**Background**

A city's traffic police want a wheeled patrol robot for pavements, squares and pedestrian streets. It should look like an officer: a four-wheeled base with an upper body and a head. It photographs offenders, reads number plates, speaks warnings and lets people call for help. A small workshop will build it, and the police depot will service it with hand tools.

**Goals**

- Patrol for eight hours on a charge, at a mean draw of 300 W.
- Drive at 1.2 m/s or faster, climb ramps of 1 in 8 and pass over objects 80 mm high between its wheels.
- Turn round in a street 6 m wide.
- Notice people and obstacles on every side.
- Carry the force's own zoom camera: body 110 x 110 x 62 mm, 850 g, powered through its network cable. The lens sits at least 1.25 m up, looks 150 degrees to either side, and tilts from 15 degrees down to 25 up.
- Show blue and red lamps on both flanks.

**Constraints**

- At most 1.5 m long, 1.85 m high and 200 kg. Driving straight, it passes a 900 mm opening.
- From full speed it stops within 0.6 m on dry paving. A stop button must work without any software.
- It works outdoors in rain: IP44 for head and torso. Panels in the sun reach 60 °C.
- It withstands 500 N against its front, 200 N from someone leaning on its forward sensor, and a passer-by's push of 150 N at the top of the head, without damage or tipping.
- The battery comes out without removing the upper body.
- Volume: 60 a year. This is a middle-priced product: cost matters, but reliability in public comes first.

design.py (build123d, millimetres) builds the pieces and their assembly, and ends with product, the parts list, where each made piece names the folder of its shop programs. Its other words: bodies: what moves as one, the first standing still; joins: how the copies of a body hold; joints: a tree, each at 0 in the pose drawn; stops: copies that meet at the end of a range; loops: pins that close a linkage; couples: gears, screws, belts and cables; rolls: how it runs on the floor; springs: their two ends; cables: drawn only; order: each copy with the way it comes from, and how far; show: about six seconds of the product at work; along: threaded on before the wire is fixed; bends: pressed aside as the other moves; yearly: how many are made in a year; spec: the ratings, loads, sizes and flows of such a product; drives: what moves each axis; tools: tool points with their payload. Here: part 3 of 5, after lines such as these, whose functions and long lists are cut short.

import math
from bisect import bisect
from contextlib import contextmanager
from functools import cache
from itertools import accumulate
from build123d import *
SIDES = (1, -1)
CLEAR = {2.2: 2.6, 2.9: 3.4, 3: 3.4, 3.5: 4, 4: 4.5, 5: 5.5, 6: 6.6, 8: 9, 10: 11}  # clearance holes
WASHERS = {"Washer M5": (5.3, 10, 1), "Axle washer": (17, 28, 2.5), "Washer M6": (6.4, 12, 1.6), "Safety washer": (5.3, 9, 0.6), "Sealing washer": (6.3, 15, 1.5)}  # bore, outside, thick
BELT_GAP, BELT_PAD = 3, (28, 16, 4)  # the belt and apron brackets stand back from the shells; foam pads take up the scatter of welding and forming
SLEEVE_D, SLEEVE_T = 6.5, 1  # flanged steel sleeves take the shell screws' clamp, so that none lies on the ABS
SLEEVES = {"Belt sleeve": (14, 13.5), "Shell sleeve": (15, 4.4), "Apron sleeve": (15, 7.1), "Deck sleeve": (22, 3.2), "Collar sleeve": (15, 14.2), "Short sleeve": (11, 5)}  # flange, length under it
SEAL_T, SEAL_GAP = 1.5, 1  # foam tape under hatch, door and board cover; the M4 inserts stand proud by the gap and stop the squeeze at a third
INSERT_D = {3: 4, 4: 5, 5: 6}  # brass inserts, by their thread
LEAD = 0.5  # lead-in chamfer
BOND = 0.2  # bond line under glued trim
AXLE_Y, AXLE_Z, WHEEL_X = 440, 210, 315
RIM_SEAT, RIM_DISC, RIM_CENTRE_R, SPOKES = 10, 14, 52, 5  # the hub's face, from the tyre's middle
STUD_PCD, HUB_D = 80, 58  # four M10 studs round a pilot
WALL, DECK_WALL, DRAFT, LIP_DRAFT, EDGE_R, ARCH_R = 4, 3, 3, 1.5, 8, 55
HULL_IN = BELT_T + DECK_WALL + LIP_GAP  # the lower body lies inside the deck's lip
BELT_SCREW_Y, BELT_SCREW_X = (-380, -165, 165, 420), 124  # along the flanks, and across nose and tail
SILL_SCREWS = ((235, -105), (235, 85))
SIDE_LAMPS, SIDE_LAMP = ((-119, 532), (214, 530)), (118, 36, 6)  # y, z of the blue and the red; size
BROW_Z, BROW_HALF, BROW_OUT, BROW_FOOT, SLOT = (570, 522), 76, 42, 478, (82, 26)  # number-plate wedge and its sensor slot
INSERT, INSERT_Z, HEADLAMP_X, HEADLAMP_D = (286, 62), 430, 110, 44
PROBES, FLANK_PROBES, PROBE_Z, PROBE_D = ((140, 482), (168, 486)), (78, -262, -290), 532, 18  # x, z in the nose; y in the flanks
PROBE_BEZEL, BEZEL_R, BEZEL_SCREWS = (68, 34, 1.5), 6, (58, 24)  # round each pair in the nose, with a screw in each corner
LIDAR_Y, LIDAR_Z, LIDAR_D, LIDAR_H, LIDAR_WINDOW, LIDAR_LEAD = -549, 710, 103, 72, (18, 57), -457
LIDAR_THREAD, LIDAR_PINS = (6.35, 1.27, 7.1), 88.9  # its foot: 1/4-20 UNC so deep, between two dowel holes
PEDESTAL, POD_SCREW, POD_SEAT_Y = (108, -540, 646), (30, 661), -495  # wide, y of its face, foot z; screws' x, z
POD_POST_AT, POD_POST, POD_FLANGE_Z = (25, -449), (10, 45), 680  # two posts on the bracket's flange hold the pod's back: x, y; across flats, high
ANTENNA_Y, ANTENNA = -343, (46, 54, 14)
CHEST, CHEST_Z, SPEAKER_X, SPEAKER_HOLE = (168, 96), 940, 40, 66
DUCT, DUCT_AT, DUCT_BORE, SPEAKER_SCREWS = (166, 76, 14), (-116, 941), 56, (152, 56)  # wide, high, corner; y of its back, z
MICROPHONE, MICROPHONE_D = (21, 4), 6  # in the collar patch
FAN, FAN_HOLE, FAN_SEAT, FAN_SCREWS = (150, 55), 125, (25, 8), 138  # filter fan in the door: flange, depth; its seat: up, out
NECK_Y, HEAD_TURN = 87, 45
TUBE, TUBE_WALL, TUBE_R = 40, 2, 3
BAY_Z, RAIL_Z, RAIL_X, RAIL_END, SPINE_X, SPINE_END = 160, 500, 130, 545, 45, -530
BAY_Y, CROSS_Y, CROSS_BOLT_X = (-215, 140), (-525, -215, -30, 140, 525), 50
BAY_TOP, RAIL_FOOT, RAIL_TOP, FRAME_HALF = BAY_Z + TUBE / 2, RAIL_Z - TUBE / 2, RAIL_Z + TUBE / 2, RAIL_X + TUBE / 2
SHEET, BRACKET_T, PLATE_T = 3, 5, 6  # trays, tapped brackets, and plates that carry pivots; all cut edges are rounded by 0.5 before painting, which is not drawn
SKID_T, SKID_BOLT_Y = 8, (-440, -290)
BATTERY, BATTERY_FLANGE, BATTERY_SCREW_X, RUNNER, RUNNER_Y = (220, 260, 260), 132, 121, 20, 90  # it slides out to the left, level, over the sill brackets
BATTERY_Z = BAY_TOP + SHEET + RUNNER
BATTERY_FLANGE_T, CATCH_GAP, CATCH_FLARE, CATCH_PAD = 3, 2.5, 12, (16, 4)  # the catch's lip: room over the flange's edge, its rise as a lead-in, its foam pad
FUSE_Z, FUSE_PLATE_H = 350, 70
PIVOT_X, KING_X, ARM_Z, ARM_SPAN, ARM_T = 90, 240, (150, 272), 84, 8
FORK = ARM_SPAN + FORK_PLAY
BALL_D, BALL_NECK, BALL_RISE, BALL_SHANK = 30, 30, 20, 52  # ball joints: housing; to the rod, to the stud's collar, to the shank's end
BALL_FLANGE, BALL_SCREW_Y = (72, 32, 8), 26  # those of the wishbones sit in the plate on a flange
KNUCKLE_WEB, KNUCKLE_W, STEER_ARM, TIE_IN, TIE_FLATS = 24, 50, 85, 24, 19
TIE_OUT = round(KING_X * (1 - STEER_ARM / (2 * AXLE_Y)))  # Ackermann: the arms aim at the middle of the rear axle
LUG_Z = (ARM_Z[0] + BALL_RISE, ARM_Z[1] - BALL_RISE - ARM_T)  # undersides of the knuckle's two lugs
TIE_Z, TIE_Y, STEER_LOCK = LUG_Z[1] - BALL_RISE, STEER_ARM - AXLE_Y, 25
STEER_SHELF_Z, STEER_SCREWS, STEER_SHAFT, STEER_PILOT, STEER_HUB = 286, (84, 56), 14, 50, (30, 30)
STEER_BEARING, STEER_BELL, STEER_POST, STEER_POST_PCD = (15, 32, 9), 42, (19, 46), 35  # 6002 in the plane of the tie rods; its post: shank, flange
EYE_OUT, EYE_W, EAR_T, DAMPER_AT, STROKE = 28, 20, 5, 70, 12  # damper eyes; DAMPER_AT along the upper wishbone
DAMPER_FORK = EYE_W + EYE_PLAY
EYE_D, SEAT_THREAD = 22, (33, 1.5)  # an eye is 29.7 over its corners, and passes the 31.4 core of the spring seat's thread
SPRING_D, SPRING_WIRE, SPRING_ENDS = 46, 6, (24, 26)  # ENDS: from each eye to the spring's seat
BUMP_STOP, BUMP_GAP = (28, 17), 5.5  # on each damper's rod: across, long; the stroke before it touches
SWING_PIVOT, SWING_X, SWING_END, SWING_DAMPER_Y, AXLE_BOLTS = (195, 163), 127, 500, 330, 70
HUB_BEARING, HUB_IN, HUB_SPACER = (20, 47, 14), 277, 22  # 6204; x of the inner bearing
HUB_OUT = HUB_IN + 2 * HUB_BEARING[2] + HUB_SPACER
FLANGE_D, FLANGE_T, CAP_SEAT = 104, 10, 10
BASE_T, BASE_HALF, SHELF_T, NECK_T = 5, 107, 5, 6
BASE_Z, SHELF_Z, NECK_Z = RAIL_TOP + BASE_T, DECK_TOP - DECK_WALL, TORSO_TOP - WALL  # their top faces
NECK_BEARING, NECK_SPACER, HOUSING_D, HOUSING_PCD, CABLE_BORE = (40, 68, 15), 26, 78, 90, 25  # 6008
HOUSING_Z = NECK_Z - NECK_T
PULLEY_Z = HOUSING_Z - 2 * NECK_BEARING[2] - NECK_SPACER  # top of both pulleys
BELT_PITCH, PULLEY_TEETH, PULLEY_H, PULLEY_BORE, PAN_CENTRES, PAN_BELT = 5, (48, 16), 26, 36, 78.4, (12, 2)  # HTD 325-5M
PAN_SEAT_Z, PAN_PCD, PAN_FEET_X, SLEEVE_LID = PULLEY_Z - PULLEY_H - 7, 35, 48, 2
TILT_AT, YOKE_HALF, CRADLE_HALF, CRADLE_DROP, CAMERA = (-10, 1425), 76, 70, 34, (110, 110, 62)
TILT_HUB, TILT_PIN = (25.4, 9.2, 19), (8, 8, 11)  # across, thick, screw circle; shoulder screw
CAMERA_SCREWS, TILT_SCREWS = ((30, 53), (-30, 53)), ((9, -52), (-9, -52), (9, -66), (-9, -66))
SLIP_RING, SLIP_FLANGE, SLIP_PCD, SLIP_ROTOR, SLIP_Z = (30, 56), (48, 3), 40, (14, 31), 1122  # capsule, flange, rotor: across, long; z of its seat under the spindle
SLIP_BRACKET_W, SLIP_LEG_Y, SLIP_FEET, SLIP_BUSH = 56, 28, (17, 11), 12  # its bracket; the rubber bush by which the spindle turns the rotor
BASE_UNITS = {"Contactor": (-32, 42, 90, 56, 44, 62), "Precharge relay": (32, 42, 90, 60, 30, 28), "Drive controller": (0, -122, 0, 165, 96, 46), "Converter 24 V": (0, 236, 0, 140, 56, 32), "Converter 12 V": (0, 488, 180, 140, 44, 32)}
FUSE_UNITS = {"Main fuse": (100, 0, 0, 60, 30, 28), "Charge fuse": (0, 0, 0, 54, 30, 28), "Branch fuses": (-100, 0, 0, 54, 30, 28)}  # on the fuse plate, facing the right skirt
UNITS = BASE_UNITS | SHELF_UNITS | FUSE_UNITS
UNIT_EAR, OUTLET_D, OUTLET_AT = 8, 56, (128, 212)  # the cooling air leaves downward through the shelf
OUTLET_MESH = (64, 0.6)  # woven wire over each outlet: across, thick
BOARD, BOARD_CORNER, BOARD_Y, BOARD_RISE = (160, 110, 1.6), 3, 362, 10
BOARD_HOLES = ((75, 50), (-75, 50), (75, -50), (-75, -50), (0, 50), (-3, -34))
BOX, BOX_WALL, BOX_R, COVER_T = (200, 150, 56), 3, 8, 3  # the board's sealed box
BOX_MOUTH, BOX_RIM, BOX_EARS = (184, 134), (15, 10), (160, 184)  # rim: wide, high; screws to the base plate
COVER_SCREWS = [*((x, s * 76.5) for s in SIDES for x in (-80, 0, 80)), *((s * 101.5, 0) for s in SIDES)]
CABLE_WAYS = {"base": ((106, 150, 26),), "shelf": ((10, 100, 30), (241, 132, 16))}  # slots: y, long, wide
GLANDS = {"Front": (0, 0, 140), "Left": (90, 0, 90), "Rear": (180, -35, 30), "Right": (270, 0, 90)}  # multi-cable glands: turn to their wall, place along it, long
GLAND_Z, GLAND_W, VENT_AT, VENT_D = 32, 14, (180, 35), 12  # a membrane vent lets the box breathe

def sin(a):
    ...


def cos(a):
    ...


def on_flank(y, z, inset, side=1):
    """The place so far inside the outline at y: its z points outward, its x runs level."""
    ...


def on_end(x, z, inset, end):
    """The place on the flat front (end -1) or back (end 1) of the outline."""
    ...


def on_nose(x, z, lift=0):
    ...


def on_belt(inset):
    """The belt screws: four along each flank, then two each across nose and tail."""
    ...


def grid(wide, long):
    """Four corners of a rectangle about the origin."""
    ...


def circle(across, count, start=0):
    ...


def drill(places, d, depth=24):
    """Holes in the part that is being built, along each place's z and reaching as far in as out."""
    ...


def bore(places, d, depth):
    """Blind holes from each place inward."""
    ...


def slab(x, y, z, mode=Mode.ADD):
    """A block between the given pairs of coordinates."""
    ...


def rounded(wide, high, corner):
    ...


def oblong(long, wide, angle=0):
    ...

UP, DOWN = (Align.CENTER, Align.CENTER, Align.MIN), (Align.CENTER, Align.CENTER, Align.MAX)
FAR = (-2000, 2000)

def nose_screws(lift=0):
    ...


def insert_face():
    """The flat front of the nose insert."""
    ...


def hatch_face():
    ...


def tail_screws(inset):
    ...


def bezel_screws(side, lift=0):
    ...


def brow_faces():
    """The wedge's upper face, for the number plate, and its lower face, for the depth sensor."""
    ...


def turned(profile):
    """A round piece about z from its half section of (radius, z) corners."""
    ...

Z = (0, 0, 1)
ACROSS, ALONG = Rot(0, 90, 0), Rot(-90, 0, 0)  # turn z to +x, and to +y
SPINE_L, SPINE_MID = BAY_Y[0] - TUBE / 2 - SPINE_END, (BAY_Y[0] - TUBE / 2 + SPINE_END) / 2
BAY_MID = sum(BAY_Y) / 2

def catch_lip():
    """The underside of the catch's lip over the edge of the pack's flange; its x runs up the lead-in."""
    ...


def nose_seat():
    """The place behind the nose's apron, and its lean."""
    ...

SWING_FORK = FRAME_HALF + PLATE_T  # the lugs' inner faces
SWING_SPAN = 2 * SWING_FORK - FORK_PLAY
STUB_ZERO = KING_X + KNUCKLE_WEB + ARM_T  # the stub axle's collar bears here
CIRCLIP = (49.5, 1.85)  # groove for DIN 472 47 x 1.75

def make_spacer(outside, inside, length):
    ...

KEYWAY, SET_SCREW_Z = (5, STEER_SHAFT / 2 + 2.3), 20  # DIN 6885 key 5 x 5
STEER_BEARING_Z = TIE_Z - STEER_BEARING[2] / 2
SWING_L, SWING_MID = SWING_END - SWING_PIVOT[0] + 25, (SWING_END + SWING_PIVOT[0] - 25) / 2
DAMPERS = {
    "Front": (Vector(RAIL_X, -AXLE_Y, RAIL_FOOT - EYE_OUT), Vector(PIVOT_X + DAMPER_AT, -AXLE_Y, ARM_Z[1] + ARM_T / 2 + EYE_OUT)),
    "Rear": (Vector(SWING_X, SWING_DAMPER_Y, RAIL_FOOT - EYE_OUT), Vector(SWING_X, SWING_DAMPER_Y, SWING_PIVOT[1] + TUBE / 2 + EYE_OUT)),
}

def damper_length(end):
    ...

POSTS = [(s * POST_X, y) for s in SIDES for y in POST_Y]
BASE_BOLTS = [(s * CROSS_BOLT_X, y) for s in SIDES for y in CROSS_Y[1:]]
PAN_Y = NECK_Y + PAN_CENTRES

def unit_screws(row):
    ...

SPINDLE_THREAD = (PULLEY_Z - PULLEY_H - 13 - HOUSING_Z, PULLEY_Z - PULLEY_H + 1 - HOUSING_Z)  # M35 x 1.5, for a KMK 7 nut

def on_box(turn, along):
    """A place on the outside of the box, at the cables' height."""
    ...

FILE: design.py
# ======================================================================= Bought parts, to their catalogue sizes
HEADS = {"ISO4762": {3: (5.5, 3), 4: (7, 4), 5: (8.5, 5), 6: (10, 6), 8: (13, 8), 10: (16, 10)}, "ISO7380": {3: (5.7, 1.65), 4: (7.6, 2.2), 5: (9.5, 2.75), 6: (10.5, 3.3)}, "ISO4017": {8: (13, 5.3), 10: (16, 6.4)}, "TAPPING": {2.2: (4.2, 1.8), 2.9: (5.5, 2.4), 3.5: (6.6, 2.9)}}
NUTS = {"ISO7040": {6: (10, 5.2, 7), 8: (13, 6.8, 9.2), 10: (16, 8.4, 11.4), 16: (24, 14.8, 19.6)}, "ISO4035": {12: (18, 6, 6)}}


def hexagon(flats, z0, z1, mode=Mode.ADD):
    with BuildSketch(Plane.XY.offset(z0)) as section:
        RegularPolygon(flats / 2, 6, major_radius=False)
    extrude(section.sketch, z1 - z0, mode=mode)


def rod(d, z0, z1, at=Location(), mode=Mode.ADD):
    with Locations(at * Pos(0, 0, min(z0, z1))):
        Cylinder(d / 2, abs(z1 - z0), align=UP, mode=mode)


@cache
def make_standard(name):
    """A screw, nut or insert by its standard name."""
    norm, size = name.split()
    d, long = (float(v) for v in (size.lstrip("M") + "x0").split("x")[:2])
    with BuildPart() as part:
        if norm in NUTS:
            flats, high, top = NUTS[norm][d]
            hexagon(flats, 0, high)
            rod(0.94 * flats, 0, top)
            drill([(0, 0)], d, 60)
        elif norm == "INSERT":
            rod(INSERT_D[d], -long, 0)
            drill([(0, 0)], d)
        elif norm == "ISO4026":
            rod(d, -long, 0)
            hexagon(d / 2, -d / 2, 0, Mode.SUBTRACT)
        else:
            across, high = HEADS[norm][d]
            if norm == "ISO4017":
                hexagon(across, 0, high)
            elif norm == "ISO4762":
                rod(across, 0, high)
            else:
                add(turned([(0, 0), (across / 2, 0), (across / 2, 0.2 * high), (0.42 * across, 0.6 * high), (0.25 * across, high), (0, high)]))
            if norm != "ISO4017":
                hexagon(0.6 * d, 0.4 * high, high, Mode.SUBTRACT)
            rod(d, -long, 0)
    return part.part


@cache
def make_bearing_ring(size, outer):
    """The balls are one bead on the outer ring, which runs in the inner ring's groove"""
    d, big, wide = size
    gap, bead = d + 0.32 * (big - d), 0.06 * (big - d)
    with BuildPart() as ring:
        add(make_spacer(big, gap + 0.4, wide) if outer else make_spacer(gap, d, wide))
        play = 0 if outer else 0.02
        with Locations((0, 0, wide / 4 - play)):
            add(make_spacer(gap + 2, gap - bead - 2 * play, wide / 2 + 2 * play), mode=Mode.ADD if outer else Mode.SUBTRACT)
    return ring.part


@cache
def make_washer(name):
    hole, across, thick = WASHERS[name]
    with BuildPart() as washer:
        rod(across, 0, thick)
        drill([(0, 0)], hole)
    return washer.part


@cache
def make_shell_sleeve(name):
    """Its foot stands on z = 0."""
    flange, long = SLEEVES[name]
    with BuildPart() as sleeve:
        rod(SLEEVE_D, 0, long)
        rod(flange, long, long + SLEEVE_T)
        drill([(0, 0)], 5.2, 2 * (long + SLEEVE_T))
    return sleeve.part


@cache
def make_dust_cap():
    r = HUB_BEARING[1] / 2 + 0.09  # its thin skirt is 0.2 tight in the hub, more than cap and bore scatter
    return turned([(r - 1, -7), (r - LEAD, -7), (r, -6), (r, 0), (r + 2, 0), (r + 2, 2), (r - 1, 3), (r - 3, 17), (r - 6, 20), (0, 20), (0, 19), (r - 6.5, 19), (r - 4, 16.5), (r - 2, 2), (r - 1, 0)])


@cache
def make_grommet(slot, thick):
    """A U-shaped strip round a slot in a sheet whose top is z = 0."""
    _, long, wide = slot
    with BuildPart() as grommet:
        extrude(oblong(long, wide), thick, dir=(0, 0, -1))
        for z in (0, -thick - 1.5):
            extrude(Pos(0, 0, z) * oblong(long + 3, wide + 3), 1.5, dir=Z)
        extrude(oblong(long - 3, wide - 3), 20, both=True, mode=Mode.SUBTRACT)
    return grommet.part


@cache
def make_packing(slot):
    """Foam round the cables in a slot of the shelf, whose top is z = 0."""
    y, long, wide = slot
    with BuildPart() as packing:
        extrude(oblong(long - 3, wide - 3), SHELF_T, dir=BELOW)
        for run in CABLES:
            points = [Vector(p) - Vector(0, y, SHELF_Z) for _, p, _ in run["through"]]
            for a, b in zip(points, points[1:]):
                if a.Z * b.Z < 0 and abs(a.Y) + abs(b.Y) < 1:
                    drill([Plane(a, z_dir=b - a).location], run["d"], 800)
    return packing.part


@cache
def make_outlet_mesh():
    """Woven wire, drawn solid."""
    with BuildPart() as mesh:
        rod(OUTLET_MESH[0], 0, OUTLET_MESH[1])
    return mesh.part


@cache
def make_circlip():
    with BuildPart() as clip:
        add(make_spacer(CIRCLIP[0], 41.5, 1.75))
        slab((0, 30), (-5, 5), FAR, Mode.SUBTRACT)
    return clip.part


@cache
def make_ball_housing():
    """About the ball's middle; its M12 shank points to -x."""
    with BuildPart() as housing:
        add(turned([(0, -13), (12, -13), (15, -10), (15, 4), (13, 6), (0, 6)]))
        rod(12, -BALL_SHANK, -10, ACROSS)
        Sphere(9.05, mode=Mode.SUBTRACT)
        add(turned([(0, 2), (6.5, 2), (8.6, 7), (0, 7)]), mode=Mode.SUBTRACT)
    return housing.part


@cache
def make_flange_joint():
    """About the ball's middle; its housing stands in the wishbone, and its flange lies on the stud's side."""
    r, (long, wide, thick) = BALL_D / 2, BALL_FLANGE
    with BuildPart() as housing:
        add(turned([(0, -13), (r - 3, -13), (r, -10), (r, ARM_T / 2), (0, ARM_T / 2)]))
        extrude(Pos(0, 0, ARM_T / 2) * oblong(long, wide, 90), thick, dir=Z)
        drill([(0, s * BALL_SCREW_Y) for s in SIDES], 8, 30)
        Sphere(9.05, mode=Mode.SUBTRACT)
        add(turned([(0, 2), (6.5, 2), (11, 13), (0, 13)]), mode=Mode.SUBTRACT)
    return housing.part


@cache
def make_ball_stud():
    with BuildPart() as stud:
        Sphere(9)
        rod(9, 0, BALL_RISE)
        hexagon(15, BALL_RISE - 5, BALL_RISE)
        rod(10, BALL_RISE, BALL_RISE + 22)
    return stud.part


def damper_eye(z):
    rod(EYE_D, -EYE_W / 2, EYE_W / 2, Pos(0, 0, z) * ALONG)
    drill([Pos(0, 0, z) * ALONG], 8.1, 30)


def piston_z(end):
    return -damper_length(end) / 2 + 8


def collar_z(end):
    """The top of the rod's threaded collar."""
    return SPRING_ENDS[1] + 3 - damper_length(end)


@cache
def make_bump_stop():
    r, long = BUMP_STOP[0] / 2, BUMP_STOP[1]
    return turned([(5, 0), (r, 0), (r, long / 2), (r - 4, long), (5, long)])


@cache
def make_damper(end):
    """From its upper eye down along -z."""
    piston = piston_z(end)
    with BuildPart() as damper:
        rod(14, -SPRING_ENDS[0], -8)
        damper_eye(0)
        rod(SPRING_D + 2, -SPRING_ENDS[0], 4 - SPRING_ENDS[0])
        rod(26, collar_z(end) + BUMP_STOP[1] + BUMP_GAP, -SPRING_ENDS[0])
        rod(20, piston - STROKE - 4, piston + STROKE + 4, mode=Mode.SUBTRACT)
        rod(10.1, collar_z(end), piston, mode=Mode.SUBTRACT)
    return damper.part

@cache
def make_damper_rod(end):
    long, piston = damper_length(end), piston_z(end)
    with BuildPart() as piece:
        rod(10, 8 - long, piston)
        rod(19.9, piston - 4, piston + 4)
        rod(SEAT_THREAD[0], collar_z(end) - 11, collar_z(end))
        damper_eye(-long)
    return piece.part


@cache
def make_seat_ring():
    with BuildPart() as seat:
        rod(SPRING_D + 2, -6, 0)
        drill([(0, 0)], SEAT_THREAD[0])
        drill(circle(SPRING_D + 2, 4, 45), 5)
    return seat.part


MOTOR_RISE, AXLE_END = 108, WHEEL_X + RIM_SEAT - FLANGE_T - 4


@cache
def make_transaxle():
    """About the middle of the axle: tubes, brackets, gear case, ribbed motor and brake with its hand lever."""
    pad, motor = SWING_PIVOT[1] + TUBE / 2 - AXLE_Z, Pos(0, 0, MOTOR_RISE) * ACROSS
    with BuildPart() as case:
        rod(42, -AXLE_END, AXLE_END, ACROSS)
        for s in SIDES:
            rod(54, s * (AXLE_END - 32), s * AXLE_END, ACROSS)
            slab((s * SWING_X - 20, s * SWING_X + 20), (-AXLE_BOLTS / 2 - 15, AXLE_BOLTS / 2 + 15), (pad, pad + 8))
            slab((s * SWING_X - 18, s * SWING_X + 18), (-18, 18), (pad, 0))
        drill([(x, y, pad) for x, y in grid(2 * SWING_X, AXLE_BOLTS)], CLEAR[10])
        with BuildSketch(Plane.YZ.offset(-95)):
            Circle(72)
            with Locations((0, MOTOR_RISE)):
                Circle(58)
            Polygon((-72, 0), (72, 0), (58, MOTOR_RISE), (-58, MOTOR_RISE), align=None)
        extrude(amount=62)
        rod(96, -33, 15, ACROSS)
        rod(106, -33, 120, motor)
        with Locations(Pos(42, 0, MOTOR_RISE) * ACROSS), PolarLocations(54, 12):
            Box(7, 9, 130)
        rod(98, 120, 158, motor)
        slab((146, 152), (-7, 7), (MOTOR_RISE, MOTOR_RISE + 96))
        slab((60, 110), (-74, -45), (MOTOR_RISE - 18, MOTOR_RISE + 18))  # terminal box
        for s in SIDES:
            rod(20.1, s * 40, s * AXLE_END, ACROSS, Mode.SUBTRACT)
            rod(30.1, s * (AXLE_END - 24), s * (AXLE_END - 14), ACROSS, Mode.SUBTRACT)
    return case.part


@cache
def make_half_shaft():
    """Along z from the axle's middle, with its studded flange."""
    face = WHEEL_X + RIM_SEAT
    with BuildPart() as shaft:
        rod(20, 41, face)
        rod(30, AXLE_END - 23.95, AXLE_END - 14.05)
        rod(FLANGE_D, face - FLANGE_T, face)
        rod(HUB_D, face, face + 10)
        for x, y in circle(STUD_PCD, 4, 45):
            rod(10, face, face + 30, Pos(x, y))
    return shaft.part


STEER_OUT = STEER_SHELF_Z + PLATE_T - LUG_Z[1] - 2


@cache
def make_steering_motor():
    """Stands on its flange: planetary gearbox, 60 mm servo motor, and driver with encoder."""
    with BuildPart() as motor:
        extrude(rounded(STEER_SCREWS[0] + 16, STEER_SCREWS[1] + 20, 6), 8, dir=Z)
        drill(grid(*STEER_SCREWS), CLEAR[6])
        rod(STEER_PILOT, -4, 0)
        rod(62, 8, 78)
        extrude(Pos(0, 0, 78) * rounded(60, 60, 6), 96, dir=Z)
        extrude(Pos(0, 4, 174) * rounded(60, 68, 4), 34, dir=Z)
        rod(STEER_SHAFT + 0.1, -4, 30, mode=Mode.SUBTRACT)
        rod(30.1, 10, 20, mode=Mode.SUBTRACT)
    return motor.part


@cache
def make_steering_shaft():
    with BuildPart() as shaft:
        rod(STEER_SHAFT - 0.02, -STEER_OUT, 29)
        rod(30, 10.05, 19.95)
        slab((0, KEYWAY[1] - 0.3), (0.01 - KEYWAY[0] / 2, KEYWAY[0] / 2 - 0.01), (3 - STEER_OUT, -12))
    return shaft.part


@cache
def make_pan_motor():
    with BuildPart() as motor:
        rod(46, -48, 0)
        rod(42, -128, -48)
        rod(22, 0, 2)
        bore(circle(PAN_PCD + 4, 4, 45), 3, 8)
        rod(8.1, -20, 2, mode=Mode.SUBTRACT)
        rod(14.1, -14, -8, mode=Mode.SUBTRACT)
    return motor.part


@cache
def make_pan_shaft():
    with BuildPart() as shaft:
        rod(8, -19, PULLEY_Z - PAN_SEAT_Z - 1)
        rod(14, -13.95, -8.05)
        slab((3.5, 5), FAR, (8, 60), Mode.SUBTRACT)
    return shaft.part


def pulley_d(k):
    return PULLEY_TEETH[k] * BELT_PITCH / math.pi


@cache
def make_pulley(k):
    """Hub on top, at z = 0; drawn at its pitch line."""
    hub, hole, d = (48, 22)[k], (PULLEY_BORE, 8.02)[k], pulley_d(k)
    with BuildPart() as pulley:
        rod(hub, -10, 0)
        rod(d + 6, -PULLEY_H, -10)
        with BuildPart(mode=Mode.SUBTRACT):
            rod(d + 12, 1.5 - PULLEY_H, -11.5)
            rod(d, -PULLEY_H, 0, mode=Mode.SUBTRACT)
        drill([(0, 0)], hole, 80)
        bore([Pos(hub / 2 + 1, 0, -6) * ACROSS], 4, hub / 2)
    return pulley.part


@cache
def make_pan_belt():
    big, small = pulley_d(0) / 2, pulley_d(1) / 2
    lean = math.degrees(math.asin((big - small) / PAN_CENTRES))
    with BuildPart() as belt:
        for more, mode in ((PAN_BELT[1], Mode.ADD), (0, Mode.SUBTRACT)):
            with BuildSketch():
                with BuildLine():
                    a, b = (Vector((r + more) * cos(lean), y + (r + more) * sin(lean)) for r, y in ((big, 0), (small, PAN_CENTRES)))
                    ThreePointArc(a, (0, -big - more), (-a.X, a.Y))
                    ThreePointArc(b, (0, PAN_CENTRES + small + more), (-b.X, b.Y))
                    Line(a, b)
                    Line((-a.X, a.Y), (-b.X, b.Y))
                make_face()
            extrude(amount=PAN_BELT[0] / 2, both=True, mode=mode)
    return belt.part


@cache
def make_lock_nut():
    with BuildPart() as nut:
        add(make_spacer(52, 35, 9))
        with PolarLocations(26, 4):
            Box(4, 5, 20, mode=Mode.SUBTRACT)
    return nut.part


@cache
def make_v_ring():
    return turned([(22.4, 2.5), (25, 2.5), (29, -0.5), (30.5, -0.5), (26.5, 3), (28, 3), (28, 7), (22.4, 7)])


@cache
def make_tilt_motor():
    """Worm gearmotor: its face is z = 0, its shaft points to +z and its motor to -y."""
    with BuildPart() as motor:
        slab((-16, 16), (-72, 15), (-24, 0))
        rod(25, -112, -72, Pos(0, 0, -13) * ALONG)
        bore(TILT_SCREWS, 3, 8)
        rod(6.1, -20, 0, mode=Mode.SUBTRACT)
        rod(20.1, -15, -9, mode=Mode.SUBTRACT)
    return motor.part


@cache
def make_tilt_shaft():
    with BuildPart() as shaft:
        rod(6, -19, YOKE_HALF - CRADLE_HALF + SHEET + 9)
        rod(20, -14.95, -9.05)
        slab(FAR, (2.5, 5), (SHEET, 20), Mode.SUBTRACT)
    return shaft.part


@cache
def make_tilt_hub():
    """Its set screw comes from +y."""
    across, thick, pcd = TILT_HUB
    with BuildPart() as hub:
        rod(across, 0, thick)
        drill([(0, 0)], 6.02)
        drill(circle(pcd, 6), 3)
        rod(3, 0, across, Pos(0, 0, thick / 2) * ALONG, Mode.SUBTRACT)
    return hub.part


@cache
def make_tilt_bush():
    return turned([(4.03, 1), (7.5, 1), (7.5, 0), (5.01, 0), (5.01, -SHEET - 1.5), (4.03, -SHEET - 1.5)])


@cache
def make_shoulder_screw():
    with BuildPart() as screw:
        rod(13, 0, 5.5)
        rod(TILT_PIN[0] - 0.02, -TILT_PIN[1], 0)
        rod(6, -sum(TILT_PIN[1:]), 0)
        hexagon(4, 2, 5.5, Mode.SUBTRACT)
    return screw.part


@cache
def make_camera():
    """About the tilt axis."""
    wide, long, high = CAMERA
    with BuildPart() as camera:
        extrude(Plane.XZ.offset(-long / 2 + 10) * Pos(0, high / 2 - CRADLE_DROP) * rounded(wide, high, 8), long)
        rod(44, -long / 2 - 24, 0, ALONG)
        rod(36, -long / 2 - 24, -long / 2 - 21, ALONG, Mode.SUBTRACT)
        slab((-40, 40), (0, CAMERA_SCREWS[0][1] + 8), (-CRADLE_DROP, 3 - CRADLE_DROP))
        drill([(x, y, -CRADLE_DROP) for x, y in CAMERA_SCREWS], CLEAR[3])
    return camera.part


@cache
def make_battery():
    wide, long, high = BATTERY
    with BuildPart() as pack:
        extrude(rounded(wide, long, 8), high, dir=Z)
        extrude(rounded(2 * BATTERY_FLANGE, long - 30, 6), BATTERY_FLANGE_T, dir=Z)
        drill([(BATTERY_SCREW_X, s * RUNNER_Y) for s in SIDES], CLEAR[6])
        slab((wide / 2, wide / 2 + 34), (-60, 60), (70, 86))  # handle
        slab((wide / 2, wide / 2 + 26), (-50, 50), (70, 86), Mode.SUBTRACT)
        for s in SIDES:
            rod(20, high - 40, high - 25, Pos(s * 40, long / 2 + 2))
            slab((s * 40 - 14, s * 40 + 14), (long / 2 - 1, long / 2 + 14), (high - 56, high - 40))
        slab((-wide / 2 - 14, 0), (-12, 12), (high - 58, high - 38))  # charging plug
    return pack.part


@cache
def make_unit(name):
    """A bought box with two screw ears; plugs stand along its -y side."""
    long, wide, high = UNITS[name][3:]
    with BuildPart() as unit:
        extrude(rounded(long, wide, 4), high, dir=Z)
        extrude(rounded(long + 4 * UNIT_EAR, min(wide - 10, 24), 4), 3, dir=Z)
        drill([(s * (long / 2 + UNIT_EAR), 0) for s in SIDES], CLEAR[4])
        if name == "Router":
            for s in SIDES:
                rod(9, high, high + 130, Pos(s * 42, 0))
        elif long > 120:  # cooling fins
            with Locations((0, wide / 8, high)), GridLocations(12, 0, int(long / 12) - 1, 1):
                Box(7, wide * 0.75 + 0.1, 12, mode=Mode.SUBTRACT)
        with Locations((0, 8 - wide / 2, high)), GridLocations(long / 4, 0, 3, 1):
            Box(long / 6, 10, 6, align=UP)
    return unit.part


@cache
def make_speaker():
    """A sealed box behind its gasketed flange, whose face is z = 0."""
    with BuildPart() as speaker:
        extrude(rounded(*DUCT), -3)
        extrude(rounded(DUCT[0] - 26, DUCT[1] - 10, 8), -53)
        drill(grid(*SPEAKER_SCREWS), CLEAR[3.5])
        with Locations(*((s * SPEAKER_X, 0) for s in SIDES)):
            add(turned([(0, 0), (DUCT_BORE / 2 - 1, 0), (9, -10), (0, -7)]), mode=Mode.SUBTRACT)
    return speaker.part


@cache
def make_fan():
    """Its flange lies on z = 0, and it blows toward -z."""
    flange, deep = FAN
    with BuildPart() as fan:
        extrude(rounded(flange, flange, 5), 3, dir=Z)
        extrude(rounded(FAN_HOLE - 1, FAN_HOLE - 1, 3), -deep)
        drill([(0, 0)], FAN_HOLE - 11, 3 * deep)
        drill(grid(FAN_SCREWS, FAN_SCREWS), CLEAR[3.5])
        rod(44, -deep, -20)
        with Locations((0, 0, -36)), PolarLocations(37, 7), Locations(Rot(35, 0, 0)):
            Box(34, 26, 1.5)
        with Locations((0, 0, -deep)), PolarLocations(0, 4, angular_range=180):
            Box(FAN_HOLE - 6, 3, 3, align=UP)
    return fan.part


@cache
def make_filter_mat():
    with BuildPart() as mat:
        extrude(rounded(FAN_HOLE - 2, FAN_HOLE - 2, 2), 8, dir=Z)
    return mat.part


@cache
def make_fan_louvre():
    """Clips on over the mat; its slats shed the rain."""
    with BuildPart() as louvre:
        extrude(rounded(FAN_HOLE + 3, FAN_HOLE + 3, 4), 16, dir=Z)
        extrude(rounded(FAN_HOLE - 1, FAN_HOLE - 1, 2), 8, dir=Z, mode=Mode.SUBTRACT)
        with Locations((0, 0, 12)), GridLocations(0, 10, 1, 11), Locations(Rot(45, 0, 0)):
            Box(FAN_HOLE - 9, 5, 20, mode=Mode.SUBTRACT)
    return louvre.part


@cache
def make_pod_post():
    flats, high = POD_POST
    with BuildPart() as post:
        hexagon(flats, 0, high)
        rod(5, -8, 0)
        bore([(0, 0, high)], 5, 10)
    return post.part


@cache
def make_gland(wall):
    """Its flange lies on z = 0 and its lip grips behind the wall. Each cable is pushed through a membrane of its own before its plug's housing goes on."""
    long, inward = GLANDS[wall][2], AT[f"{wall} gland"][0].inverse()
    with BuildPart() as gland:
        extrude(oblong(long + 5, GLAND_W + 5), 2.5, dir=Z)
        extrude(oblong(long + 0.4, GLAND_W + 0.4), BOX_WALL, dir=BELOW)
        extrude(Pos(0, 0, -BOX_WALL) * oblong(long + 1.6, GLAND_W + 1.6), 1.5, dir=BELOW)
        for run in CABLES:
            points = [(inward * Pos(*p)).position for _, p, _ in run["through"]]
            for a, b in zip(points, points[1:]):
                if a.Z * b.Z < 0 and abs(a.Y) + abs(b.Y) < 1 and abs(a.X) < long / 2:
                    drill([(a.X, 0)], run["d"])
    return gland.part


@cache
def make_slip_ring():
    """Its flange lies on z = 0, and its leads leave downward."""
    with BuildPart() as capsule:
        rod(SLIP_RING[0], -SLIP_RING[1], 0)
        rod(SLIP_FLANGE[0], 0, SLIP_FLANGE[1])
        drill(circle(SLIP_PCD, 3, 90), CLEAR[3])
        rod(SLIP_ROTOR[0] + 0.1, -40, SLIP_FLANGE[1], mode=Mode.SUBTRACT)
        rod(22.1, -14, -8, mode=Mode.SUBTRACT)
    return capsule.part


@cache
def make_slip_rotor():
    with BuildPart() as rotor:
        rod(SLIP_ROTOR[0], -39, SLIP_ROTOR[1])
        rod(22, -13.95, -8.05)
    return rotor.part


@cache
def make_lidar():
    r, (low, high) = LIDAR_D / 2, LIDAR_WINDOW
    with BuildPart() as lidar:
        add(turned([(0, 0), (r, 0), (r, low), (r - 1, low), (r - 1, high), (r, high), (r, LIDAR_H - 3), (r - 3, LIDAR_H), (0, LIDAR_H)]))
        bore([Rot(180, 0, 0)], LIDAR_THREAD[0], LIDAR_THREAD[2])
        bore([Pos(s * LIDAR_PINS / 2, 0) * Rot(180, 0, 0) for s in SIDES], 4, 5.5)
    return lidar.part


@cache
def make_lidar_screw():
    with BuildPart() as screw:
        add(turned([(0, 0), (5.5, 0), (5.5, 0.8), (3, 3.4), (0, 3.4)]))
        hexagon(4, 1.2, 3.4, Mode.SUBTRACT)
        rod(LIDAR_THREAD[0], -19, 0)
    return screw.part


@cache
def make_round_unit(d, deep, flange, proud):
    """A lamp, probe, button or lens in a round hole: its flange lies on z = 0."""
    r, f = d / 2, flange / 2
    return turned([(0, -deep), (r, -deep), (r, 0), (f, 0), (f, proud * 0.6), (f - 1, proud), (r - 2, proud), (r - 3, proud * 0.5), (0, proud)])


@cache
def make_microphone():
    r = MICROPHONE_D / 2
    return turned([(0, -14), (r, -14), (r, 0), (r + 1, 0), (r + 1, 0.8), (0, 0.8)])


@cache
def make_stop_button():
    return turned([(0, -44), (11, -44), (11, 0), (15, 0), (15, 6), (9, 8), (9, 16), (20, 18), (20, 23), (14, 28), (0, 29)])


@cache
def make_main_switch():
    with BuildPart() as switch:
        add(make_round_unit(22, 40, 44, 6))
        extrude(oblong(40, 10, 90), 22, dir=Z)
    return switch.part


@cache
def make_panel_nut():
    with BuildPart() as nut:
        hexagon(28, 0, 5)
        drill([(0, 0)], 22)
    return nut.part


@cache
def make_side_lamp():
    with BuildPart() as lamp:
        extrude(rounded(*SIDE_LAMP[:2], 13), SIDE_LAMP[2], dir=Z)
        fillet(lamp.faces().sort_by(Axis.Z)[-1].edges(), 3)
        rod(11, -14, 0)
    return lamp.part


@cache
def make_depth_sensor():
    with BuildPart() as sensor:
        Box(*SLOT, 11.8, align=DOWN)
    return sensor.part


@cache
def make_antenna():
    with BuildPart() as antenna:
        extrude(rounded(*ANTENNA[:2], 10), ANTENNA[2], dir=Z)
        fillet(antenna.faces().sort_by(Axis.Z)[-1].edges(), 4)
        rod(11, -14, 0)
    return antenna.part


# ======================================================================= Where each copy goes, in the order of assembly
# Screws in tapped metal go in with medium thread locker, but those that pass through plastics have a dry nylon patch, as the liquid cracks ABS.
# For service: the left skirt comes off for the battery, the right one for the 48 V fuses, the hatch for the brake's release lever, the fan's louvre for
# the filter mat, the torso's door for computer, 24 V fuses, pan motor and belt, the cap for camera and tilt drive, and the deck for controller and board.
AT, BODIES, JOINS, ORDER = {}, {"frame": []}, [], []
BENCH = [ORDER]
X, Y, BELOW = Vector(1, 0, 0), Vector(0, 1, 0), Vector(0, 0, -1)
FLIP = Rot(180, 0, 0)


def numbers(v):
    return [round(c, 4) + 0.0 for c in Vector(v)]


def axis_of(at):
    return at.z_axis.direction


def copies(piece, places, body):
    names = []
    for at in places if isinstance(places, list) else [places]:
        AT.setdefault(piece, []).append(at)
        names.append(f"{piece}-{len(AT[piece])}")
    BODIES.setdefault(body, []).extend(names)
    return names


def step(names, way, travel, **how):
    """way: where they come from, or a list of moves outward."""
    if isinstance(way, list):
        how["path"] = [numbers(move) for move in way]
    elif way is not None and (BENCH[-1] or len(names) > 2):
        how |= {"from": numbers(way), "travel": travel}
    BENCH[-1].append({"put": names, **how})


def put(piece, places, way=None, travel=60, body="frame", join=None, to=(), **how):
    """Adds copies of a piece, which come along their own z unless way is given, and joins them to others."""
    places = places if isinstance(places, list) else [places]
    names, batches = copies(piece, places, body), {}
    for name, at in zip(names, places):
        batches.setdefault(str(way) if way is not None else str(numbers(axis_of(at))), (way if way is not None else axis_of(at), []))[1].append(name)
    for toward, batch in batches.values():
        step(batch, None if "in_place" in how else toward, travel, **how)
    JOINS.extend([name, other, join] for name in names for other in ([to] if isinstance(to, str) else to))
    return names if len(names) > 1 else names[0]


def put_unit(parts, way, travel):
    """The parts of one bought unit, each on its body: (piece, place, body)."""
    names = [copies(*part)[0] for part in parts]
    step(names, way, travel)
    return names


@contextmanager
def aside(name, way, travel=100):
    """What is put inside is built apart, and goes in as one."""
    BENCH.append([])
    yield
    steps = BENCH.pop()
    BENCH[-1].append({"group": name, "steps": steps})
    step([f"@{name}"], way, travel)


def screws(name, places, body="frame", far=0):
    """far: they come one by one, from so far away."""
    for batch in places if far else [places]:
        put(name, batch, travel=far or float(name.rpartition("x")[2]) + 5, body=body)


def on_washers(name, washer, places):
    put(washer, places, travel=10)
    screws(name, [at * Pos(0, 0, WASHERS[washer][2]) for at in places])


def on_sleeves(name, sleeve, seats):
    """Shell screws; seats: where their sleeves stand on the brackets."""
    put(sleeve, seats, travel=12)
    screws(name, [at * Pos(0, 0, SLEEVES[sleeve][1] + SLEEVE_T) for at in seats])


def bolt(name, places, grip, body="frame", then=()):
    """Bolts with lock nuts, so far from their heads; then: the further way out of a nut on the left."""
    screws(name, places, body)
    size, long = name.split()[-1].split("x")
    for at in places:
        off = int(long) - grip + 2
        way = [axis_of(at) * -off, *(mirrored(move, math.copysign(1, at.position.X)) for move in then)] if then else None
        put(f"Lock nut {size}", at * Pos(0, 0, -grip) * FLIP, way, off, body)


def bearing(name, at, inner_body, outer_body, travel):
    return put_unit([(f"{name} inner ring", at, inner_body), (f"{name} outer ring", at, outer_body)], axis_of(at), travel)


def frame_at(origin, x, z):
    return Plane(origin, x, z).location


def mirrored(p, side):
    return Vector(side * p[0], p[1], p[2]) if isinstance(p, tuple) else Vector(side * p.X, p.Y, p.Z)


def damper_axis(end):
    """The way the dampers' bolts point."""
    return Y if end == "Front" else X


def damper_lugs(end, side, k, to, body):
    """The two lugs of a damper's upper (k 0) or lower (k 1) eye."""
    eye, up = mirrored(DAMPERS[end][k], side), Vector(0, 0, 1 if k else -1)
    for s in SIDES:
        out = damper_axis(end) * s
        put("Damper lug", frame_at(eye + out * (DAMPER_FORK / 2), up.cross(out), out), up, 40, body, "weld", to)


HAND = {1: "left", -1: "right"}
LENGTHWISE, UPRIGHT = Rot(0, 0, 90), Rot(0, -90, 0)
FUSE_PLATE = frame_at((-FRAME_HALF, BAY_MID, FUSE_Z), Y, -X)

# ---- The frame, MIG welded in a jig, with gauge sleeves bolted between the pivot plates.
# The shells' brackets are drilled and tapped after welding, in one jig that is taken from the same master as the shells' own.
flank_brackets, end_brackets, low_brackets = [], {-1: [], 1: []}, []
with aside("frame", None):
    bay = [put("Frame post", Pos(0, y, BAY_Z), Z) for y in BAY_Y]
    bay_rails = [put("Bay rail", Pos(s * RAIL_X, BAY_MID, BAY_Z) * LENGTHWISE, Z, join="weld", to=bay) for s in SIDES]
    spine = [put("Spine rail", Pos(s * SPINE_X, SPINE_MID, BAY_Z) * LENGTHWISE, Z, join="weld", to=bay[0]) for s in SIDES]
    for s, rail in zip(SIDES, spine):
        put("Crush tube 14", [Pos(s * SPINE_X, y, BAY_Z) * UPRIGHT for y in SKID_BOLT_Y], Z, 45, join="weld", to=rail)
    tray = put("Battery tray", Pos(0, BAY_MID, BAY_TOP), join="weld", to=bay_rails)
    put("Battery runner", [Pos(0, BAY_MID + s * RUNNER_Y, BATTERY_Z - RUNNER / 2) for s in SIDES], join="weld", to=tray)
    catch = put("Battery catch", Pos(0, BAY_MID, BAY_TOP), join="weld", to=bay_rails[1])
    put("Steering foot", Pos(0, -AXLE_Y, BAY_TOP), join="weld", to=spine)
    posts = {s: [put("Frame post", Pos(s * RAIL_X, y, (BAY_TOP + RAIL_FOOT) / 2) * UPRIGHT, Z, join="weld", to=under) for y, under in zip(BAY_Y, bay)] for s in SIDES}
    bulkheads = [put("Bulkhead", Pos(0, -AXLE_Y + e * (FORK + PLATE_T) / 2 + PLATE_T / 2, 0) * Rot(90, 0, 0), Z, join="weld", to=spine) for e in SIDES]
    put("Steering shelf", Pos(0, -AXLE_Y, STEER_SHELF_Z), Z, 230, join="weld", to=bulkheads)
    nose_bracket = put("Nose bracket", Pos(0, nose_seat()[0].Y, BAY_TOP) * Rot(0, 0, -90), join="weld", to=spine)
    rails = {s: put("Top rail", Pos(s * RAIL_X, 0, RAIL_Z) * LENGTHWISE, Z, join="weld", to=posts[s] + bulkheads) for s in SIDES}
    cross = put("Cross member", [Pos(0, y, RAIL_Z) for y in CROSS_Y], Z, join="weld", to=list(rails.values()))
    for y, member in zip(CROSS_Y, cross):
        put("Crush tube 14", [Pos(s * CROSS_BOLT_X, y, RAIL_Z) * UPRIGHT for s in SIDES], Z, 45, join="weld", to=member)
    put("Fuse plate", FUSE_PLATE, join="weld", to=posts[-1])
    for s, rail, bay_rail in zip(SIDES, rails.values(), bay_rails):
        packer = put("Swing packer", frame_at((s * FRAME_HALF, BAY_Y[1], SWING_PIVOT[1] + 25), Y, X * s), join="weld", to=posts[s][1])
        put("Swing lug", frame_at((s * (SWING_FORK + PLATE_T / 2) - PLATE_T / 2, *SWING_PIVOT), Y, X), X * s, join="weld", to=packer)
        put("Sill bracket", [Pos(s * FRAME_HALF, y, 0) * Rot(0, 0, 90 - 90 * s) for _, y in SILL_SCREWS], X * s, join="weld", to=bay_rail)
        for end in DAMPERS:
            damper_lugs(end, s, 0, rail, "frame")
        for k, y in enumerate(BELT_SCREW_Y):
            at = on_flank(y, RAIL_TOP, HULL_IN + WALL + BELT_GAP, s)
            flank_brackets.append(put(f"Belt bracket {'ABCD'[k]}", frame_at(at.position, axis_of(at), Z), join="weld", to=rail))
        for e in (-1, 1):
            end_brackets[e].append(put("End bracket", frame_at(on_end(s * BELT_SCREW_X, RAIL_TOP, HULL_IN + WALL + BELT_GAP, e).position, Y * e, Z), join="weld", to=rail))
        low_brackets.append(put("End bracket", frame_at(on_end(s * BELT_SCREW_X, RAIL_FOOT, HULL_IN + WALL + BELT_GAP, 1).position, Y, BELOW), join="weld", to=rail))
put("Catch pad", Pos(0, BAY_MID, BAY_TOP) * catch_lip(), X, 30, join="glue", to=catch)
BELT_SEATS, NOSE_SEATS, TAIL_SEATS = on_belt(HULL_IN + WALL + BELT_GAP), nose_screws(-WALL - BELT_GAP), tail_screws(HULL_IN + WALL + BELT_GAP)
for at, bracket in zip([*BELT_SEATS, *TAIL_SEATS, *NOSE_SEATS], [*flank_brackets, *end_brackets[-1], *end_brackets[1], *low_brackets, nose_bracket, nose_bracket]):
    put("Belt pad", at, travel=10, join="glue", to=bracket)

# ---- Swing arm and transaxle
SWING_AT = Pos(0, *SWING_PIVOT) * ACROSS


def pivot_bushes(at, span, tube, body):
    for turn in (Location(), FLIP):
        put("Pivot bush", at * turn * Pos(0, 0, span / 2 - 2), travel=25, body=body, join="press", to=tube)


with aside("swing arm", [Y * 40, BELOW * 150], 0):
    tube = put("Swing tube", SWING_AT * Pos(0, 0, 2 - SWING_SPAN / 2), body="swing arm")
    arms = [put("Swing arm", Pos(s * SWING_X, SWING_MID, SWING_PIVOT[1]) * LENGTHWISE, X * s, body="swing arm", join="weld", to=tube) for s in SIDES]
    put("Swing brace", Pos(0, SWING_DAMPER_Y - 50, SWING_PIVOT[1]), body="swing arm", join="weld", to=arms)
    for s, arm in zip(SIDES, arms):
        damper_lugs("Rear", s, 1, arm, "swing arm")
        put("Crush tube 16", [Pos(s * SWING_X, AXLE_Y + e * AXLE_BOLTS / 2, SWING_PIVOT[1]) * UPRIGHT for e in SIDES], Z, 45, "swing arm", "weld", arm)
    pivot_bushes(SWING_AT, SWING_SPAN, tube, "swing arm")
    put("Swing pin", SWING_AT * Pos(0, 0, -SWING_SPAN / 2), travel=SWING_SPAN + 5)
screws("Bolt M10x25", [Pos(s * (SWING_FORK + PLATE_T), *SWING_PIVOT) * Rot(0, 90 * s, 0) for s in SIDES])
REAR_AXLE = Pos(0, AXLE_Y, AXLE_Z)
put_unit([("Transaxle", REAR_AXLE, "swing arm"), *(("Half shaft", REAR_AXLE * Rot(0, 90 * s, 0), f"{HAND[s]} rear wheel") for s in SIDES)], [Vector(Z) * 10, Y * 300], 0)
for e in SIDES:
    bolt("Bolt M10x65", [Pos(s * SWING_X, AXLE_Y + e * AXLE_BOLTS / 2, SWING_PIVOT[1] - TUBE / 2) * FLIP for s in SIDES], TUBE + 8, "swing arm", (Y * 32 * e, X * 250))

# ---- Steering
STEER_AT = Pos(0, -AXLE_Y, STEER_SHELF_Z + PLATE_T)
with aside("steering arm", [BELOW * 17, Y * 100, Vector(Z) * 110, X * 300], 0):
    hub = put("Steering hub", Pos(0, -AXLE_Y, LUG_Z[1] + ARM_T), body="steering arm")
    put("Steering arm", Pos(0, -AXLE_Y, LUG_Z[1]), travel=45, body="steering arm", join="weld", to=hub)
    _, outer = bearing("Steering bearing", Pos(0, -AXLE_Y, STEER_BEARING_Z + STEER_BEARING[2]) * FLIP, "frame", "steering arm", 15)
    JOINS.append([outer, hub, "press"])
put("Steering post", Pos(0, -AXLE_Y, BAY_TOP), BELOW, 100)
put_unit([("Steering motor", STEER_AT, "frame"), ("Steering shaft", STEER_AT, "steering arm")], Z, 300)
screws("Screw M6x16", [STEER_AT * Pos(x, y, 8) for x, y in grid(*STEER_SCREWS)])
screws("Set screw M6x8", Pos(-STEER_SHAFT / 2 - 8 + 0.01, -AXLE_Y, LUG_Z[1] + ARM_T + SET_SCREW_Z) * Rot(0, -90, 0), "steering arm")
screws("Screw M5x12", [Pos(x, y - AXLE_Y, BAY_TOP - PLATE_T) * FLIP for x, y in circle(STEER_POST_PCD, 4, 45)])


# ---- Front corners
def ball_joint(centre, shank, body, other, names):
    """Screws a ball joint with its thin nut into a tie rod; its stud belongs to the other body."""
    at, (housing, stud, nut) = frame_at(centre, -shank, Z), names
    with aside(f"{body} {housing.lower()}", -shank, 28):
        put_unit([(housing, at, body), (stud, at, other)], None, 0)
        put(nut, at * Pos(-BALL_NECK, 0, 0) * ACROSS, shank, 32, body)
    return at


def stud_nut(ball, body):
    """A ring spanner turns it, while a second one holds the stud's hexagon."""
    put("Lock nut M10", ball * Pos(0, 0, BALL_RISE + ARM_T), travel=16, body=body)


def wishbone(side, k):
    name, z = f"{HAND[side]} {('lower', 'upper')[k]} wishbone", ARM_Z[k]
    at = Pos(side * PIVOT_X, -AXLE_Y, z) * Rot(0, 0, 90 - 90 * side)
    with aside(name, BELOW * (1 - 2 * k), 30):
        plate = put("Wishbone plate", at, body=name)
        tube = put("Wishbone tube", at * ALONG * Pos(0, 0, 2 - ARM_SPAN / 2), X * -side, 30, name, "weld", plate)
        if k:
            damper_lugs("Front", side, 1, plate, name)
        pivot_bushes(at * ALONG, ARM_SPAN, tube, name)
        put("Pivot sleeve", at * ALONG * Pos(0, 0, -ARM_SPAN / 2), travel=ARM_SPAN + 5)
        ball = frame_at((side * KING_X, -AXLE_Y, z), X * side, BELOW * (2 * k - 1))
        put_unit([("Wishbone joint", ball, name), ("Wishbone stud", ball, f"{HAND[side]} knuckle")], axis_of(ball), 25)
        screws("Screw M8x16", [ball * Pos(0, s * BALL_SCREW_Y, -ARM_T / 2) * FLIP for s in SIDES], name)
    stud_nut(ball, f"{HAND[side]} knuckle")


for s in SIDES:
    knuckle_body, wheel = f"{HAND[s]} knuckle", f"{HAND[s]} front wheel"
    spindle = Pos(0, -AXLE_Y, AXLE_Z) * Rot(0, 90 * s, 0)
    with aside(f"{HAND[s]} corner", X * s, 200):
        upright = put(f"{HAND[s].capitalize()} knuckle", Pos(s * KING_X, -AXLE_Y, 0), body=knuckle_body)
        put("Stub axle", spindle * Pos(0, 0, STUB_ZERO), travel=20, body=knuckle_body, join="weld", to=upright)
        wishbone(s, 0)
        wishbone(s, 1)
        with aside(f"{HAND[s]} hub", X * s, 85):
            hub = put("Hub", spindle * Pos(0, 0, HUB_IN), body=wheel)
            screws("Screw M10x40", [spindle * Pos(x, y, WHEEL_X + RIM_SEAT - FLANGE_T) * FLIP for x, y in circle(STUD_PCD, 4, 45)], wheel)
            rings = [bearing("Hub bearing", spindle * Pos(0, 0, HUB_IN), knuckle_body, wheel, 60)]
            put("Hub outer spacer", spindle * Pos(0, 0, HUB_IN + HUB_BEARING[2]), body=wheel)
            put("Hub inner spacer", spindle * Pos(0, 0, HUB_IN + HUB_BEARING[2]), body=knuckle_body)
            rings.append(bearing("Hub bearing", spindle * Pos(0, 0, HUB_OUT - HUB_BEARING[2]), knuckle_body, wheel, 25))
            put("Circlip", spindle * Pos(0, 0, HUB_OUT), travel=10, body=wheel, join="snap", to=hub)
            JOINS += [[outer, hub, "press"] for _, outer in rings]
        put("Axle washer", spindle * Pos(0, 0, HUB_OUT), travel=30, body=knuckle_body)
        put("Lock nut M16", spindle * Pos(0, 0, HUB_OUT + WASHERS["Axle washer"][2]), travel=30, body=knuckle_body)
        put("Dust cap", spindle * Pos(0, 0, HUB_OUT + CAP_SEAT), travel=30, body=wheel, join="press", to=hub)
    bolt("Bolt M10x110", [Pos(s * PIVOT_X, -AXLE_Y - FORK / 2 - PLATE_T, z) * Rot(90, 0, 0) for z in ARM_Z], FORK + 2 * PLATE_T)

# ---- Tie rods: the outer end has a left-hand thread, so that turning the rod sets the toe
INNER_END, OUTER_END = ("Ball joint", "Ball stud", "Thin nut M12"), ("Left-hand ball joint", "Left-hand ball stud", "Left-hand nut")
for s in SIDES:
    name = f"{HAND[s]} tie rod"
    with aside(name, [BELOW * 25, Y * 48, X * s * 300], 0):
        put("Tie rod", Pos(s * (TIE_IN + BALL_NECK), TIE_Y, TIE_Z) * Rot(0, 90 * s, 0), body=name)
        ends = ((TIE_IN, 1, "steering arm", INNER_END), (TIE_OUT, -1, f"{HAND[s]} knuckle", OUTER_END))
        balls = [(ball_joint((s * x, TIE_Y, TIE_Z), X * (s * way), name, other, names), other) for x, way, other, names in ends]
    for ball, other in balls:
        stud_nut(ball, other)

# ---- Coil-over dampers
for end in DAMPERS:
    for s in SIDES:
        top, foot = (mirrored(p, s) for p in DAMPERS[end])
        name, up = f"{HAND[s]} {end.lower()} damper", (top - foot).normalized()
        at, seat = frame_at(top, damper_axis(end).cross(up), up), Pos(0, 0, SPRING_ENDS[1] - damper_length(end))
        with aside(name, damper_axis(end).cross(up) * (s if end == "Front" else 1), 120):
            put_unit([(f"{end} damper", at, name), (f"{end} damper rod", at, f"{name} rod"), (f"{end} bump stop", at * Pos(0, 0, collar_z(end)), f"{name} rod")], None, 0)
            put(f"{end} spring", at * seat, -up, damper_length(end), name)
            put("Spring seat", at * seat, -up, 45, f"{name} rod")
        for eye, body in ((top, "frame"), (foot, f"{HAND[s]} upper wishbone" if end == "Front" else "swing arm")):
            out = damper_axis(end) * (-1 if end == "Front" else s)
            bolt("Bolt M8x45", [Plane(eye + out * (DAMPER_FORK / 2 + EAR_T), z_dir=out).location], DAMPER_FORK + 2 * EAR_T, body)


# ---- Mast, electrics and battery
def fit_unit(name, on, way):
    """Screws a bought box to the face on."""
    row = UNITS[name]
    put(name, on * Pos(*row[:2]) * Rot(0, 0, row[2]), way)
    screws("Screw M4x8", [on * Pos(x, y, 3) for x, y in unit_screws(row)], far=140)


with aside("mast", Z, 30):
    base = put("Base plate", Pos(0, 0, BASE_Z))
    mast = put("Mast post", [Pos(x, y, (BASE_Z + HOUSING_Z) / 2) * UPRIGHT for x, y in POSTS], Z, join="weld", to=base)
    shelf = put("Shelf", Pos(0, 0, SHELF_Z), travel=400, join="weld", to=mast)
    put("Neck plate", Pos(0, 0, NECK_Z), join="weld", to=mast)

bolt("Bolt M8x55", [Pos(x, y, BASE_Z) for x, y in BASE_BOLTS], BASE_T + TUBE)
put("Base grommet", Pos(0, CABLE_WAYS["base"][0][0], BASE_Z), join="glue", to=base, in_place="wound")
for place, (y, _, _) in zip(("Front", "Rear"), CABLE_WAYS["shelf"]):
    grommet = put(f"{place} grommet", Pos(0, y, SHELF_Z), join="glue", to=shelf, in_place="wound")
    put(f"{place} packing", Pos(0, y, SHELF_Z), join="glue", to=grommet, in_place="wound")  # closed round the cables once they are laid
put("Outlet mesh", [Pos(s * OUTLET_AT[0], OUTLET_AT[1], SHELF_Z) for s in SIDES], travel=40, join="glue", to=shelf)
for name, row in BASE_UNITS.items():
    fit_unit(name, Pos(0, 0, BASE_Z), [Vector(Z) * 30, Y * (300 if row[1] > 90 else -300)])
for name, away in (("Router", X), ("Fuse block", Y), ("Amplifier", X), ("Network switch", -X)):
    fit_unit(name, Pos(0, 0, SHELF_Z), [Vector(Z) * 30, away * 300])
for name in FUSE_UNITS:
    fit_unit(name, FUSE_PLATE * Pos(0, 0, BRACKET_T), -X)
BOARD_AT = Pos(0, BOARD_Y, BASE_Z + BOARD_RISE)
BOX_AT = Pos(0, BOARD_Y, BASE_Z)
COVER_AT = BOX_AT * Pos(0, 0, BOX[2] + SEAL_GAP)
with aside("board box", Z, 60):
    box = put("Board box", BOX_AT)
    put("Insert M3x5", [BOARD_AT * Pos(spot) for spot in BOARD_HOLES], travel=10, join="press", to=box)  # pressed in hot
    put("Insert M4x5", [COVER_AT * Pos(spot) for spot in COVER_SCREWS], travel=10, join="press", to=box)
    for wall, (turn, along, _) in GLANDS.items():
        put(f"{wall} gland", BOX_AT * on_box(turn, along), travel=10, join="press", to=box)
    put("Vent plug", BOX_AT * on_box(*VENT_AT), travel=12, join="glue", to=box)  # bedded in sealant
    put("Cover seal", BOX_AT * Pos(0, 0, BOX[2]), travel=10, join="glue", to=box)
    put("Chassis board", BOARD_AT)
    screws("Screw M3x6", [BOARD_AT * Pos(x, y, BOARD[2]) for x, y in BOARD_HOLES], far=140)
on_sleeves("Button screw M5x12", "Short sleeve", [BOX_AT * Pos(spot) for spot in grid(*BOX_EARS)])
put("Board cover", COVER_AT)
screws("Button screw M4x8", [COVER_AT * Pos(x, y, COVER_T) for x, y in COVER_SCREWS])
put("Battery", Pos(0, BAY_MID, BATTERY_Z), X, 400)
screws("Screw M6x16", [Pos(BATTERY_SCREW_X, BAY_MID + s * RUNNER_Y, BATTERY_Z + BATTERY_FLANGE_T) for s in SIDES], far=200)

# ---- Neck
NECK, HEAD = Pos(0, NECK_Y, 0), Pos(0, NECK_Y, 0) * Rot(0, 0, HEAD_TURN)
with aside("neck housing", [BELOW * 20, X * 200], 0):
    put("Neck housing", NECK * Pos(0, 0, HOUSING_Z))
    rings = [bearing("Neck bearing", NECK * Pos(0, 0, PULLEY_Z), "head", "frame", 60)]
    put("Neck outer spacer", NECK * Pos(0, 0, PULLEY_Z + NECK_BEARING[2]))
    put("Neck inner spacer", NECK * Pos(0, 0, PULLEY_Z + NECK_BEARING[2]), body="head")
    rings.append(bearing("Neck bearing", NECK * Pos(0, 0, HOUSING_Z - NECK_BEARING[2]), "head", "frame", 20))
screws("Screw M5x14", [NECK * Pos(x, y, HOUSING_Z - 8) * FLIP for x, y in circle(HOUSING_PCD, 4, 45)], far=90)
with aside("spindle", Z, 110):
    neck = put("Spindle", HEAD * Pos(0, 0, HOUSING_Z), body="head")
    put("V-ring", HEAD * Pos(0, 0, NECK_Z), BELOW, 115, "head", "press", neck)  # stretched over the spindle
JOINS += [[inner, neck, "press"] for inner, _ in rings]
put("Spindle pulley", HEAD * Pos(0, 0, PULLEY_Z), BELOW, 45, "head")
put("Spindle nut", HEAD * Pos(0, 0, PULLEY_Z - PULLEY_H - 9), BELOW, 20, "head")
screws("Set screw M4x6", HEAD * Pos(PULLEY_BORE / 2 - 0.02 + 6, 0, PULLEY_Z - 6) * ACROSS, "head")
PAN_AT = Pos(0, PAN_Y, PAN_SEAT_Z)
with aside("pan drive", Y, 120):
    put("Pan bracket", Pos(0, PAN_Y, HOUSING_Z))
    put_unit([("Pan motor", PAN_AT, "frame"), ("Pan shaft", PAN_AT, "pan pulley")], BELOW, 40)
    screws("Screw M3x8", [PAN_AT * Pos(x, y, SHEET) for x, y in circle(PAN_PCD + 4, 4, 45)])
    put("Motor pulley", Pos(0, PAN_Y, PULLEY_Z), [Vector(Z) * 27, Y * 60], body="pan pulley")
    screws("Set screw M4x6", Pos(3.5 + 6, PAN_Y, PULLEY_Z - 6) * ACROSS, "pan pulley")
put("Pan belt", NECK * Pos(0, 0, PULLEY_Z - 5 - PULLEY_H / 2), in_place="wound")  # endless: it is laid over the flanges with the bracket slid in
feet = [Pos(s * PAN_FEET_X, PAN_Y, HOUSING_Z - SHEET) * FLIP for s in SIDES]
put("Washer M5", feet, travel=10)
on_washers("Screw M5x10", "Safety washer", [at * Pos(0, 0, WASHERS["Washer M5"][2]) for at in feet])
SLIP_AT = NECK * Pos(0, 0, SLIP_Z)
with aside("slip ring", [BELOW * 25, Y * -150], 0):
    put("Slip ring bracket", Pos(0, 0, HOUSING_Z))
    _, rotor = put_unit([("Slip ring", SLIP_AT, "frame"), ("Slip ring rotor", SLIP_AT, "head")], Z, 65)
    screws("Screw M3x6", [SLIP_AT * Pos(x, y, SLIP_FLANGE[1]) for x, y in circle(SLIP_PCD, 3, 90)])
    put("Rotor bush", NECK * Pos(0, 0, HOUSING_Z + SPINDLE_THREAD[0] + 2), travel=25, body="head", join="press", to=[rotor, neck])
screws("Screw M5x8", [Pos(s * SLIP_FEET[0], SLIP_FEET[1], HOUSING_Z - SHEET) * FLIP for s in SIDES])

# ---- Lower body and guard
put("Lidar bracket", Pos(0, POD_SEAT_Y, RAIL_TOP) * Rot(0, 0, -90), [Vector(Z) * 20, Y * -200])
bolt("Bolt M8x55", [Pos(s * CROSS_BOLT_X, CROSS_Y[0], RAIL_TOP + BRACKET_T) for s in SIDES], BRACKET_T + TUBE)
with aside("nose", -Y, 120):
    nose = put("Nose", Location())
    insert = put("Nose insert", Location(), -Y, 45, join="glue", to=nose)
    put("Headlamp", [insert_face() * Pos(s * HEADLAMP_X, 0) for s in SIDES], travel=35, join="glue", to=insert)
    put("Ultrasonic probe", [on_nose(s * x, z, 0.1) for x, z in PROBES for s in SIDES], travel=20, join="glue", to=nose)
    for s in SIDES:
        put(f"{HAND[s].capitalize()} probe bezel", Location(), axis_of(on_nose(s * PROBES[0][0], PROBES[0][1])), 10, join="glue", to=nose)
        screws("Tapping screw 2.2x6.5", bezel_screws(s, BOND + PROBE_BEZEL[2] + 0.05))
    brow = put("Brow", Location(), -Y, 30, join="glue", to=nose)
    put("Number plate", brow_faces()[0][0], travel=10, join="glue", to=brow)
    put("Depth sensor", brow_faces()[0][1] * Pos(0, 0, -0.1), travel=15, join="glue", to=brow)
on_sleeves("Button screw M5x14", "Apron sleeve", NOSE_SEATS)
HATCH_AT = hatch_face() * Pos(0, 0, SEAL_GAP)
